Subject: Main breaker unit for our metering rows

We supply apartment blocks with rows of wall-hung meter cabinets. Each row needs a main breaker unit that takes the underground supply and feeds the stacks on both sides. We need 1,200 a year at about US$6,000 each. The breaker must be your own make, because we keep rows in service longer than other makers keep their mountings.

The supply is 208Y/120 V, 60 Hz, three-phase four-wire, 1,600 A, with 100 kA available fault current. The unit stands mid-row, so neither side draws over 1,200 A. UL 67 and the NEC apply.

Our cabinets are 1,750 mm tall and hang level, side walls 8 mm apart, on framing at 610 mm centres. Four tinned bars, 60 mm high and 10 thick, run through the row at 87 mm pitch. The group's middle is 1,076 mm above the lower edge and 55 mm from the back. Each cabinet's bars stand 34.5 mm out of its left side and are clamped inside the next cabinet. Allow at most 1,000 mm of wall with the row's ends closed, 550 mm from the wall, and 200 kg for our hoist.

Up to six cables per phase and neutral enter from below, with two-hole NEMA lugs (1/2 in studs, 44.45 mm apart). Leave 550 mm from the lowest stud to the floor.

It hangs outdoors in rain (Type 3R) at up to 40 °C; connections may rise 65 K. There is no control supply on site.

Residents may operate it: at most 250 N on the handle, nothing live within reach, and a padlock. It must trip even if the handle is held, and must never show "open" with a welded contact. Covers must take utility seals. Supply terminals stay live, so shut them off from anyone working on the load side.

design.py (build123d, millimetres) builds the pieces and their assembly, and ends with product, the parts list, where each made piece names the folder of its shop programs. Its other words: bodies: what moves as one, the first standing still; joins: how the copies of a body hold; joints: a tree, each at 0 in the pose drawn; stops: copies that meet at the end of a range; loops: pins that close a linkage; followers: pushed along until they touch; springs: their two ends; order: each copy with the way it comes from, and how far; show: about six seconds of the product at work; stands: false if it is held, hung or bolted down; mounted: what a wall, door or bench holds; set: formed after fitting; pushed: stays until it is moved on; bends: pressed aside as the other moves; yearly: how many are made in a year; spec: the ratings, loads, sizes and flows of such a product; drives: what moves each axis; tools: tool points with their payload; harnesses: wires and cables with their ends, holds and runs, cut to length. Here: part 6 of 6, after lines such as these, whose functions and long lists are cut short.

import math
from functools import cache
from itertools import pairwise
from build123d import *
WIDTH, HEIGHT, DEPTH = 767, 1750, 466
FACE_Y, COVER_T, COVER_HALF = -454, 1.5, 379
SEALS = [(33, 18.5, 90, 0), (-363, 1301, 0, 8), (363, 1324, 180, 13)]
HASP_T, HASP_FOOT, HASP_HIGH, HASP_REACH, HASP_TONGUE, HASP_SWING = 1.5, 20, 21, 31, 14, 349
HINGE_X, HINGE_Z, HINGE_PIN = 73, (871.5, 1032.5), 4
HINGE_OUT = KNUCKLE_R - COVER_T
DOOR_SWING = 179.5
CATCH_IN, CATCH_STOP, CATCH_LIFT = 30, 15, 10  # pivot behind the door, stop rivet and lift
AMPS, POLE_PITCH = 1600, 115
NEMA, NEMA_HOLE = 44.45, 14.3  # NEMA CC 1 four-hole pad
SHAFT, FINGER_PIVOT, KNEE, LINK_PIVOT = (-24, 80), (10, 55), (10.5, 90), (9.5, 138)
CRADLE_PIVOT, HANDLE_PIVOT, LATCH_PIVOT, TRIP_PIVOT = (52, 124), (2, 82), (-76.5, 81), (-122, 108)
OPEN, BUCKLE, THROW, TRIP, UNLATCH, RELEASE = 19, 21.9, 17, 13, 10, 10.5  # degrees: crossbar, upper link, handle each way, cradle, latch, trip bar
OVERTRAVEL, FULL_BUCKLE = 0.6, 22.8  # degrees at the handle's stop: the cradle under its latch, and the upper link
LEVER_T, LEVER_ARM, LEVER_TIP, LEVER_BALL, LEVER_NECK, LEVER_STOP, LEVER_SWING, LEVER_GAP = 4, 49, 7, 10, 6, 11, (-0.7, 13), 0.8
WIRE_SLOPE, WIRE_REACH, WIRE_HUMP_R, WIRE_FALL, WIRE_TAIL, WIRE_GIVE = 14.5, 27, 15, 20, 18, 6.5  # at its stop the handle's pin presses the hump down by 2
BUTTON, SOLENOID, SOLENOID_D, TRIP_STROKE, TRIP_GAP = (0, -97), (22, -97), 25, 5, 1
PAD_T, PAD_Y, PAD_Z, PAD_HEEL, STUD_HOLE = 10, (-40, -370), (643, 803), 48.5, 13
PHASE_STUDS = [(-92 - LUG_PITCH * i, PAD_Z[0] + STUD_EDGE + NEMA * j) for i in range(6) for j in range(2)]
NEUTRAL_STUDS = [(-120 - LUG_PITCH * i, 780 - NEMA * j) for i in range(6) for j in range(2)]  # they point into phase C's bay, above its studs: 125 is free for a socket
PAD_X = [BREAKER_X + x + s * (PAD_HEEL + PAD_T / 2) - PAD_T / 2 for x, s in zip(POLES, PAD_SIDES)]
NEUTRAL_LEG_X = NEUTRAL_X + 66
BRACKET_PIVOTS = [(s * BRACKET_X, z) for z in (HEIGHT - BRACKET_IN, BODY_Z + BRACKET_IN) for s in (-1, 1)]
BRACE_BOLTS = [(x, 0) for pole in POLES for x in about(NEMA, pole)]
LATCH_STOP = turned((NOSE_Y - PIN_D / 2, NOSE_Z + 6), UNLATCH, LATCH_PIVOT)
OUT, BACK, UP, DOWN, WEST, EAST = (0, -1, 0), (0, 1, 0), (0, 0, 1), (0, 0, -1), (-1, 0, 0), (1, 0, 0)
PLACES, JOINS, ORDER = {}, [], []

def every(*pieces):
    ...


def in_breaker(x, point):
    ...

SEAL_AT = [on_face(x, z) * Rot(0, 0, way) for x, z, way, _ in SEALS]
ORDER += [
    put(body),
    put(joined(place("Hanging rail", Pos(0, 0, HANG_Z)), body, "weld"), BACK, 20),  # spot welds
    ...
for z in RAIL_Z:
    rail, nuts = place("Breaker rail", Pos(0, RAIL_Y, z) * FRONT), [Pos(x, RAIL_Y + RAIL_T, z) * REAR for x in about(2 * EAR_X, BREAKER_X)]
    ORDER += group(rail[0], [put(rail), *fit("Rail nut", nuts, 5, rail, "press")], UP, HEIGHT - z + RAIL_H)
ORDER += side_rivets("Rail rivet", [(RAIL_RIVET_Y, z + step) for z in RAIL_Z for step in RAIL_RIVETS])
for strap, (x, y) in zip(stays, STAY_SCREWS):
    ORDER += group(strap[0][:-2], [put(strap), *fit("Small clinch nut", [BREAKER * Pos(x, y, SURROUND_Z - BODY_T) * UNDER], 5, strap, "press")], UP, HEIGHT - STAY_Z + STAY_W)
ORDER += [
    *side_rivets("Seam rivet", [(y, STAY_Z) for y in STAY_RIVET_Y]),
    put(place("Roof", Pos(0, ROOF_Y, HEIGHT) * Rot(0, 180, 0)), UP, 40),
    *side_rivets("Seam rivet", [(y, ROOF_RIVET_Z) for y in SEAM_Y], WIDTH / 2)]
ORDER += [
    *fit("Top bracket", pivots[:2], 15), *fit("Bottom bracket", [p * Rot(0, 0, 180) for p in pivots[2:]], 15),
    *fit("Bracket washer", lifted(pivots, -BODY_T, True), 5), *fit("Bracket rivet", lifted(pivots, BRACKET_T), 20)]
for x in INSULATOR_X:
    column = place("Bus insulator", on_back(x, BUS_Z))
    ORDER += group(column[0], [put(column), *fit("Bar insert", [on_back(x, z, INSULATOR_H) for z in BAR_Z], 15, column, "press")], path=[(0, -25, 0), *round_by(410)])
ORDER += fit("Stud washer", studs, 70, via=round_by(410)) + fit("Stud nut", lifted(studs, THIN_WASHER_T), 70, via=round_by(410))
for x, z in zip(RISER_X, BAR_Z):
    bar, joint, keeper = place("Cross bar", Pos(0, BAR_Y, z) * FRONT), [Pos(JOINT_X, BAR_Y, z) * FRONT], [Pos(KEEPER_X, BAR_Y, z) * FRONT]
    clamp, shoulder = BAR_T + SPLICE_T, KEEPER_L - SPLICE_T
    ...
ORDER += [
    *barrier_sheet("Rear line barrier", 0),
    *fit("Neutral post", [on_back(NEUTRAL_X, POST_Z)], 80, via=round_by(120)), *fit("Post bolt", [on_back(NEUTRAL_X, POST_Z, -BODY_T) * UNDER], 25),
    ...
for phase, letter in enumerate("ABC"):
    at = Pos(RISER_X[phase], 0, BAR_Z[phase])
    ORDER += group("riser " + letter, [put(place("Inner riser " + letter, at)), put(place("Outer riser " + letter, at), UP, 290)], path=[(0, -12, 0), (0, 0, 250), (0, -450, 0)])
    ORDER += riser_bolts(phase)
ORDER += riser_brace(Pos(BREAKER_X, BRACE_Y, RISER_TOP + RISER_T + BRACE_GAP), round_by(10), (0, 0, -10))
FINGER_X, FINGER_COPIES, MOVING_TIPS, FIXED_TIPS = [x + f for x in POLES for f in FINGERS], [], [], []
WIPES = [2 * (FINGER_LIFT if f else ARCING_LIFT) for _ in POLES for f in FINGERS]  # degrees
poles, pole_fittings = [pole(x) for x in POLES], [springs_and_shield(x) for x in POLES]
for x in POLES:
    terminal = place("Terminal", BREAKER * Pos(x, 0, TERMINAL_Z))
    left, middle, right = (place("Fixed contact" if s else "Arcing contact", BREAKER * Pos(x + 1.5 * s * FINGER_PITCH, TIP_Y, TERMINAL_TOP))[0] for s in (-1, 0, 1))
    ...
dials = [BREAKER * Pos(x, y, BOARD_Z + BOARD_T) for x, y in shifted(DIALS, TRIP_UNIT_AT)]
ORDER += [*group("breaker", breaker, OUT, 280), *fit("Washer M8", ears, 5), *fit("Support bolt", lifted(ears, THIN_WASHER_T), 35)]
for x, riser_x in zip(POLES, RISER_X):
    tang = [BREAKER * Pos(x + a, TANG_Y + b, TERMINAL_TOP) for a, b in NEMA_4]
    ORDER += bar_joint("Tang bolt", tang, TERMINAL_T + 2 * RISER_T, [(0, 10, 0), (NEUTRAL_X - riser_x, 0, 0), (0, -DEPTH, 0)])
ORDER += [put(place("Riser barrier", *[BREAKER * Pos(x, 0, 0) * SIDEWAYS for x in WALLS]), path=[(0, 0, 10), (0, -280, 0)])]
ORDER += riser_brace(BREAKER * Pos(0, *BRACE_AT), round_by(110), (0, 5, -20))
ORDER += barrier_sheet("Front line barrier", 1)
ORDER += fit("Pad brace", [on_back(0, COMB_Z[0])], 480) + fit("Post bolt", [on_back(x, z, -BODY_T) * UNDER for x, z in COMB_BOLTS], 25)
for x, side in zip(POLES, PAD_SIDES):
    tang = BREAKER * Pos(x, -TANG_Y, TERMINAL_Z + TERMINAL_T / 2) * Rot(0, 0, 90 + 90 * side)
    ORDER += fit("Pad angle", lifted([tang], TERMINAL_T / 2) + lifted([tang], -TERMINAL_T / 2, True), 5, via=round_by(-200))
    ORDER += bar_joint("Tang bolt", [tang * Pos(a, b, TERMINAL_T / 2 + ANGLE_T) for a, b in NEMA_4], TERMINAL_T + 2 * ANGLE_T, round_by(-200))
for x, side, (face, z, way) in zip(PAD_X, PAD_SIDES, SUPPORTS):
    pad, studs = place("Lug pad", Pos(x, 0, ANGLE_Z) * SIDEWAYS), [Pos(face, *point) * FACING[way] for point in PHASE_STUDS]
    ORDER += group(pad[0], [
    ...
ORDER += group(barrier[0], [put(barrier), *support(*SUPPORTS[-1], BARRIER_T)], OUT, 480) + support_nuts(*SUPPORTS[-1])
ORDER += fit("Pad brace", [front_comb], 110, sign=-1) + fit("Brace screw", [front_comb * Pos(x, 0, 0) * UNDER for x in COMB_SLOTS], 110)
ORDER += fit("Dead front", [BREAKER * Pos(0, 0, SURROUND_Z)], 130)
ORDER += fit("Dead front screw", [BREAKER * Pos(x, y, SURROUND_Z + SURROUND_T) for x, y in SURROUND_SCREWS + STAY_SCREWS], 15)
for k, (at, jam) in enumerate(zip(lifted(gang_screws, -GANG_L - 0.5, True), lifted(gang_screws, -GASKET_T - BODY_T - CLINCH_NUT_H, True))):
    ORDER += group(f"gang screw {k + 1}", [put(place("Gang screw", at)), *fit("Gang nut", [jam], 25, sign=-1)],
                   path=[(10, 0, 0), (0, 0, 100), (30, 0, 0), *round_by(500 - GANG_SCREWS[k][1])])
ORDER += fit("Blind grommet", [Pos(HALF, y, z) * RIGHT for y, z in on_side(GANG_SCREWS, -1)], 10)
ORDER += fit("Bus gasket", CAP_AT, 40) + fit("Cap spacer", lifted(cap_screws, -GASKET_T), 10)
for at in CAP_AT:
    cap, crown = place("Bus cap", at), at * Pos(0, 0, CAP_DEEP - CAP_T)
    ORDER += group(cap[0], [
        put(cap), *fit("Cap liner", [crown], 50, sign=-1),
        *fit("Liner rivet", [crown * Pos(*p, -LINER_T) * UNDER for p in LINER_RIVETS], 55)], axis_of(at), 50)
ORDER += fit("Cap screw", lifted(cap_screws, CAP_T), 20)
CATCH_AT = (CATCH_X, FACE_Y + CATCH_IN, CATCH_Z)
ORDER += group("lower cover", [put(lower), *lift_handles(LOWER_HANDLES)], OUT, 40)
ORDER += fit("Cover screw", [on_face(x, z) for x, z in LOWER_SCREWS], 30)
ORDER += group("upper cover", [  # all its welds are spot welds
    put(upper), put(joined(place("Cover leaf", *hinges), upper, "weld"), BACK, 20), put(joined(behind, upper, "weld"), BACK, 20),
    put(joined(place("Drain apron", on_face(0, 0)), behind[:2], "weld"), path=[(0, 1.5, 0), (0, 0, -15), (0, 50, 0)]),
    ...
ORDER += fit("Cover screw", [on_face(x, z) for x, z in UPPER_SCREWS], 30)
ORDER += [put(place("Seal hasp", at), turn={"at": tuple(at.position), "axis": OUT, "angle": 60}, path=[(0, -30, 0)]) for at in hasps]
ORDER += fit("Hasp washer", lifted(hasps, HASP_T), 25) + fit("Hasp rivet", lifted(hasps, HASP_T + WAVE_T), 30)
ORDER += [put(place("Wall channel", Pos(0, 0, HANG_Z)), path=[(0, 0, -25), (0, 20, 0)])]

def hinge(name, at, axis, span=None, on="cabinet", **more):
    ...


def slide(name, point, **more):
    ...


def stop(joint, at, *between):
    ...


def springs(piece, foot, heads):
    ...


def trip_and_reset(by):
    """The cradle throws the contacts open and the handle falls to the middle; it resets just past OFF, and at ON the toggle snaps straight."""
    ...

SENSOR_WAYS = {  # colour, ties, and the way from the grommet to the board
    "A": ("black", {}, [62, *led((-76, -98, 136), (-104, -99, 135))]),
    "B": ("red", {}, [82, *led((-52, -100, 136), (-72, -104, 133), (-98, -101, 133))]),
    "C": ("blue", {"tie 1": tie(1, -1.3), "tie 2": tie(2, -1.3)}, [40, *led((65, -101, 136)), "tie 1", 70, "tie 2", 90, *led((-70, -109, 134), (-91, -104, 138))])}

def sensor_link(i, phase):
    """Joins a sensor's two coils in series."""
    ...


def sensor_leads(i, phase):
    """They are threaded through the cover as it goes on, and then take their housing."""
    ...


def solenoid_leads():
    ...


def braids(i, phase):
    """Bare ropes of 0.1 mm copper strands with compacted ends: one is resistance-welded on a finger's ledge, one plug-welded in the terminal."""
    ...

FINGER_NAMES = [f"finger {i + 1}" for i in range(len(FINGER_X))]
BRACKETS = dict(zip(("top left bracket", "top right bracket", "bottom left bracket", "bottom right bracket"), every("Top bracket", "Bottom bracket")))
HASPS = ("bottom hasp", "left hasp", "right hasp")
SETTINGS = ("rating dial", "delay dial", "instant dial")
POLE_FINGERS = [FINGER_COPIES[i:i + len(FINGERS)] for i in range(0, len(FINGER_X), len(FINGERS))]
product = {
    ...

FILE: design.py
    "joints": [
        hinge("catch", CATCH_AT, WEST, [0, CATCH_LIFT]),
        hinge("door", (HINGE_X, FACE_Y - HINGE_OUT, sum(HINGE_Z) / 2), UP, [0, DOOR_SWING], after={"catch": CATCH_LIFT}, holds_by=["Door catch-1", "Door-1"]),
        # The cradle doesn't move first: the handle's own pin presses it down in the last degree
        hinge("handle", in_breaker(0, HANDLE_PIVOT), EAST, [0, 2 * THROW], after={"cradle": -OVERTRAVEL, "upper link": 0}),
        hinge("contacts", in_breaker(0, SHAFT), EAST),  # the loop, not a range, limits this and the lower link
        hinge("trip bar", in_breaker(0, TRIP_PIVOT), WEST, [0, RELEASE]),
        # Button or plunger frees the latch; at the reset it swings a little past 0
        hinge("latch", in_breaker(0, LATCH_PIVOT), EAST, [0, UNLATCH], after={"trip button": TRIP_STROKE}, holds_by=["Trip bar-1", "Trip latch-1"]),
        hinge("cradle", in_breaker(0, CRADLE_PIVOT), WEST, [-OVERTRAVEL, TRIP], after={"trip button": TRIP_STROKE, "latch": UNLATCH, "upper link": 0}, holds_by=["Trip latch-1", "Cradle-1"]),
        hinge("lower link", in_breaker(0, FINGER_PIVOT), EAST, on="contacts"),
        # The main springs press it onto Link pin-1 at ON; at OFF it buckles until the contacts meet their stop
        hinge("upper link", in_breaker(0, LINK_PIVOT), WEST, [0, FULL_BUCKLE], on="cradle", after={"handle": 2 * THROW, "cradle": -OVERTRAVEL}, holds_by=["Contact carrier-2", "Frame pin-2"]),
        hinge("reset lever", in_breaker(SOLENOID[0], LATCH_STOP), EAST, list(LEVER_SWING)),
        hinge("reset spring", in_breaker(SOLENOID[0], LATCH_STOP), WEST, [0, WIRE_GIVE], on="reset lever", flexes="Reset spring-1"),
        slide("trip button", BUTTON),
        slide("trip plunger", SOLENOID),
        # A short circuit's forces throw a finger further back than this
        *[hinge(name, in_breaker(x, FINGER_PIVOT), WEST, [-2, wipe], on="contacts") for name, x, wipe in zip(FINGER_NAMES, FINGER_X, WIPES)],
        *[hinge(name, tuple(at.position), OUT, [-seal[3], HASP_SWING - seal[3]], holds_by=[f"Hasp washer-{i}", f"Seal hasp-{i}"])
          for i, (name, at, seal) in enumerate(zip(HASPS, SEAL_AT, SEALS), 1)],
        *[hinge(name, (x, 0, z), BACK, holds_by=[copy, "Body-1"]) for (name, copy), (x, z) in zip(BRACKETS.items(), BRACKET_PIVOTS)],
        *[hinge(name, tuple(at.position), BACK, holds_by=[f"Dial switch-{i}", f"Dial spindle-{i}"]) for i, (name, at) in enumerate(zip(SETTINGS, dials), 1)],
    ],
    "loops": [{"between": ["upper link", "lower link"], "at": in_breaker(0, KNEE), "axis": EAST}],
    "stops": [
        stop("catch", 0, "Door catch-1", "Catch rivet-2"), stop("catch", CATCH_LIFT, "Door catch-1", "Catch rivet-2"),
        stop("door", 0, "Door-1", "Sill-1"), stop("door", DOOR_SWING, "Door-1", "Cover screw-6"),
        stop("handle", 0, "Reset pin-1", "Right frame-1"), stop("handle", 2 * THROW, "Reset pin-1", "Right frame-1"),
        stop("upper link", 0, "Upper link-1", "Link pin-1"), stop("upper link", FULL_BUCKLE, "Contact carrier-2", "Frame pin-2"),
        stop("trip bar", 0, "Trip bar-1", "Trip latch-1"), stop("trip bar", RELEASE, "Trip bar-1", "Frame pin-5"),
        stop("latch", UNLATCH, "Trip latch-1", "Lever pin-1"), stop("reset lever", LEVER_SWING[1], "Reset lever-1", "Frame pin-5"),
        stop("trip button", 0, "Trip button-1", "Fascia-1"), stop("trip button", TRIP_STROKE, "Trip button-1", "Breaker cover-1"),
        stop("trip plunger", 0, "Trip plunger-1", "Trip solenoid-1"), stop("trip plunger", TRIP_STROKE, "Trip plunger-1", "Trip solenoid-1"),
        *[stop(name, -seal[3], f"Seal hasp-{i}", f"Seal tab-{i}") for i, (name, seal) in enumerate(zip(HASPS, SEALS), 1)],
    ],
    "followers": [
        # The pin drives the lever through the reset spring, which takes it the last 2 degrees
        {"joint": "reset lever", "between": ["Reset lever-1", "Trip plunger-1", "Reset pin-1"], "pushed": True},
        {"joint": "reset spring", "between": ["Reset spring-1", "Reset pin-1"], "toward": -1},
        {"joint": "trip bar", "between": ["Trip bar-1", "Trip button-1", "Reset lever-1", "Trip latch-1"], "toward": -1},
        *[{"joint": name, "between": tips, "toward": 1} for name, *tips in zip(FINGER_NAMES, MOVING_TIPS, FIXED_TIPS)],
    ],
    "bends": [[buffer, copy] for buffer, copies in zip(every("Stop buffer"), POLE_FINGERS[::2]) for copy in copies],
    "springs": [
        *springs("Main spring", "lower link", ["handle"] * 2), *springs("Contact spring", "contacts", FINGER_NAMES),
        *springs("Latch spring", "cabinet", ["latch"] * 2), *springs("Trip bar spring", "cabinet", ["trip bar"] * 2), *springs("Button spring", "cabinet", ["trip button"]),
    ],
    # The actuator's spring drives one way only: the handle sets it again through the reset lever
    "drives": [{"joint": "trip plunger", "by": ["Trip solenoid-1", "Trip plunger-1"], "rated": 65, "peak": 80, "speed": 600, "brake": False}],
    "order": ORDER,
    "show": [
        {"move": {"catch": CATCH_LIFT}, "seconds": 0.25}, {"move": {"door": 120}, "seconds": 0.9},
        *trip_and_reset("trip plunger"),  # an overload
        {"move": {"rating dial": 72, "cradle": 0, "upper link": 0}, "seconds": 0.4},
        *trip_and_reset("trip button"),  # a test by hand
        {"move": {"door": 0}, "seconds": 0.9}, {"move": {"catch": 0}, "seconds": 0.25},
    ],
    "stands": False,
    "mounted": ["Wall channel-1", "Hanging rail-1"],
    # Supply: the utility's 208Y/120 V, 1600 A, by the installer's cables on the lug pads.
    # Each phase: lug pad, pad angles, line terminal, ten braids, five fingers, load terminal, risers, cross bar (1200 A each way).
    # Neutral, unswitched: neutral pad, risers, lowest cross bar. Earth: neutral pad, bonding strap, ground lug; two studs clamp both to the body.
    # Covers, caps and dead front are earthed by their screws, whose seats are masked from the paint, and the door by its hinges.
    # Trip circuit, self-powered: three sensors of two coils each (0.4 A at 1600 A) feed the trip board, whose 24 V pulse releases the solenoid's plunger.
    "harnesses": [*[harness(i, phase) for harness in (braids, sensor_link, sensor_leads) for i, phase in enumerate(SENSOR_WAYS, 1)], solenoid_leads()],
    "spec": {
        "volts": 208, "amps": AMPS, "hz": 60, "ka": 100, "watts_lost": 550, "cooling": "AN",
        "ip": "IP24",  # NEMA type 3R
        "size": [None, None, HEIGHT],
        "grams": 160000,
        "mates": [*[[copy, "NEMA pad 2", (x + PAD_T, PHASE_STUDS[-1][0], PHASE_STUDS[-1][1] - NEMA / 2), EAST] for copy, x in zip(every("Lug pad"), PAD_X)],
                  ["Neutral pad-1", "NEMA pad 2", (NEUTRAL_LEG_X, NEUTRAL_STUDS[-1][0], NEUTRAL_STUDS[-1][1] + NEMA / 2), WEST],
                  *[[copy, "NEMA pad 4"] for copy in every("Line terminal", "Terminal")], ["Lug stud-1", "1/2-13"], ["Gang screw-1", "1/4-20"]],
        "swap": {"pull": OUT, "grip": "Lift handle-3", "release": "left hasp", "live": False, "tools": True},  # the upper cover, after both its hasps and its four screws
        # The hand only carries the main springs over centre: they work the toggle, and throw the freed cradle
        "work": [{"drive": joint, "by": "spring", "out": "contacts", "travel": OPEN} for joint in ("upper link", "cradle")],
        "loads": [{"joint": "handle", "newtons": 250}, {"on": "Lift handle-3", "newtons": 200, "way": UP}],
    },
}
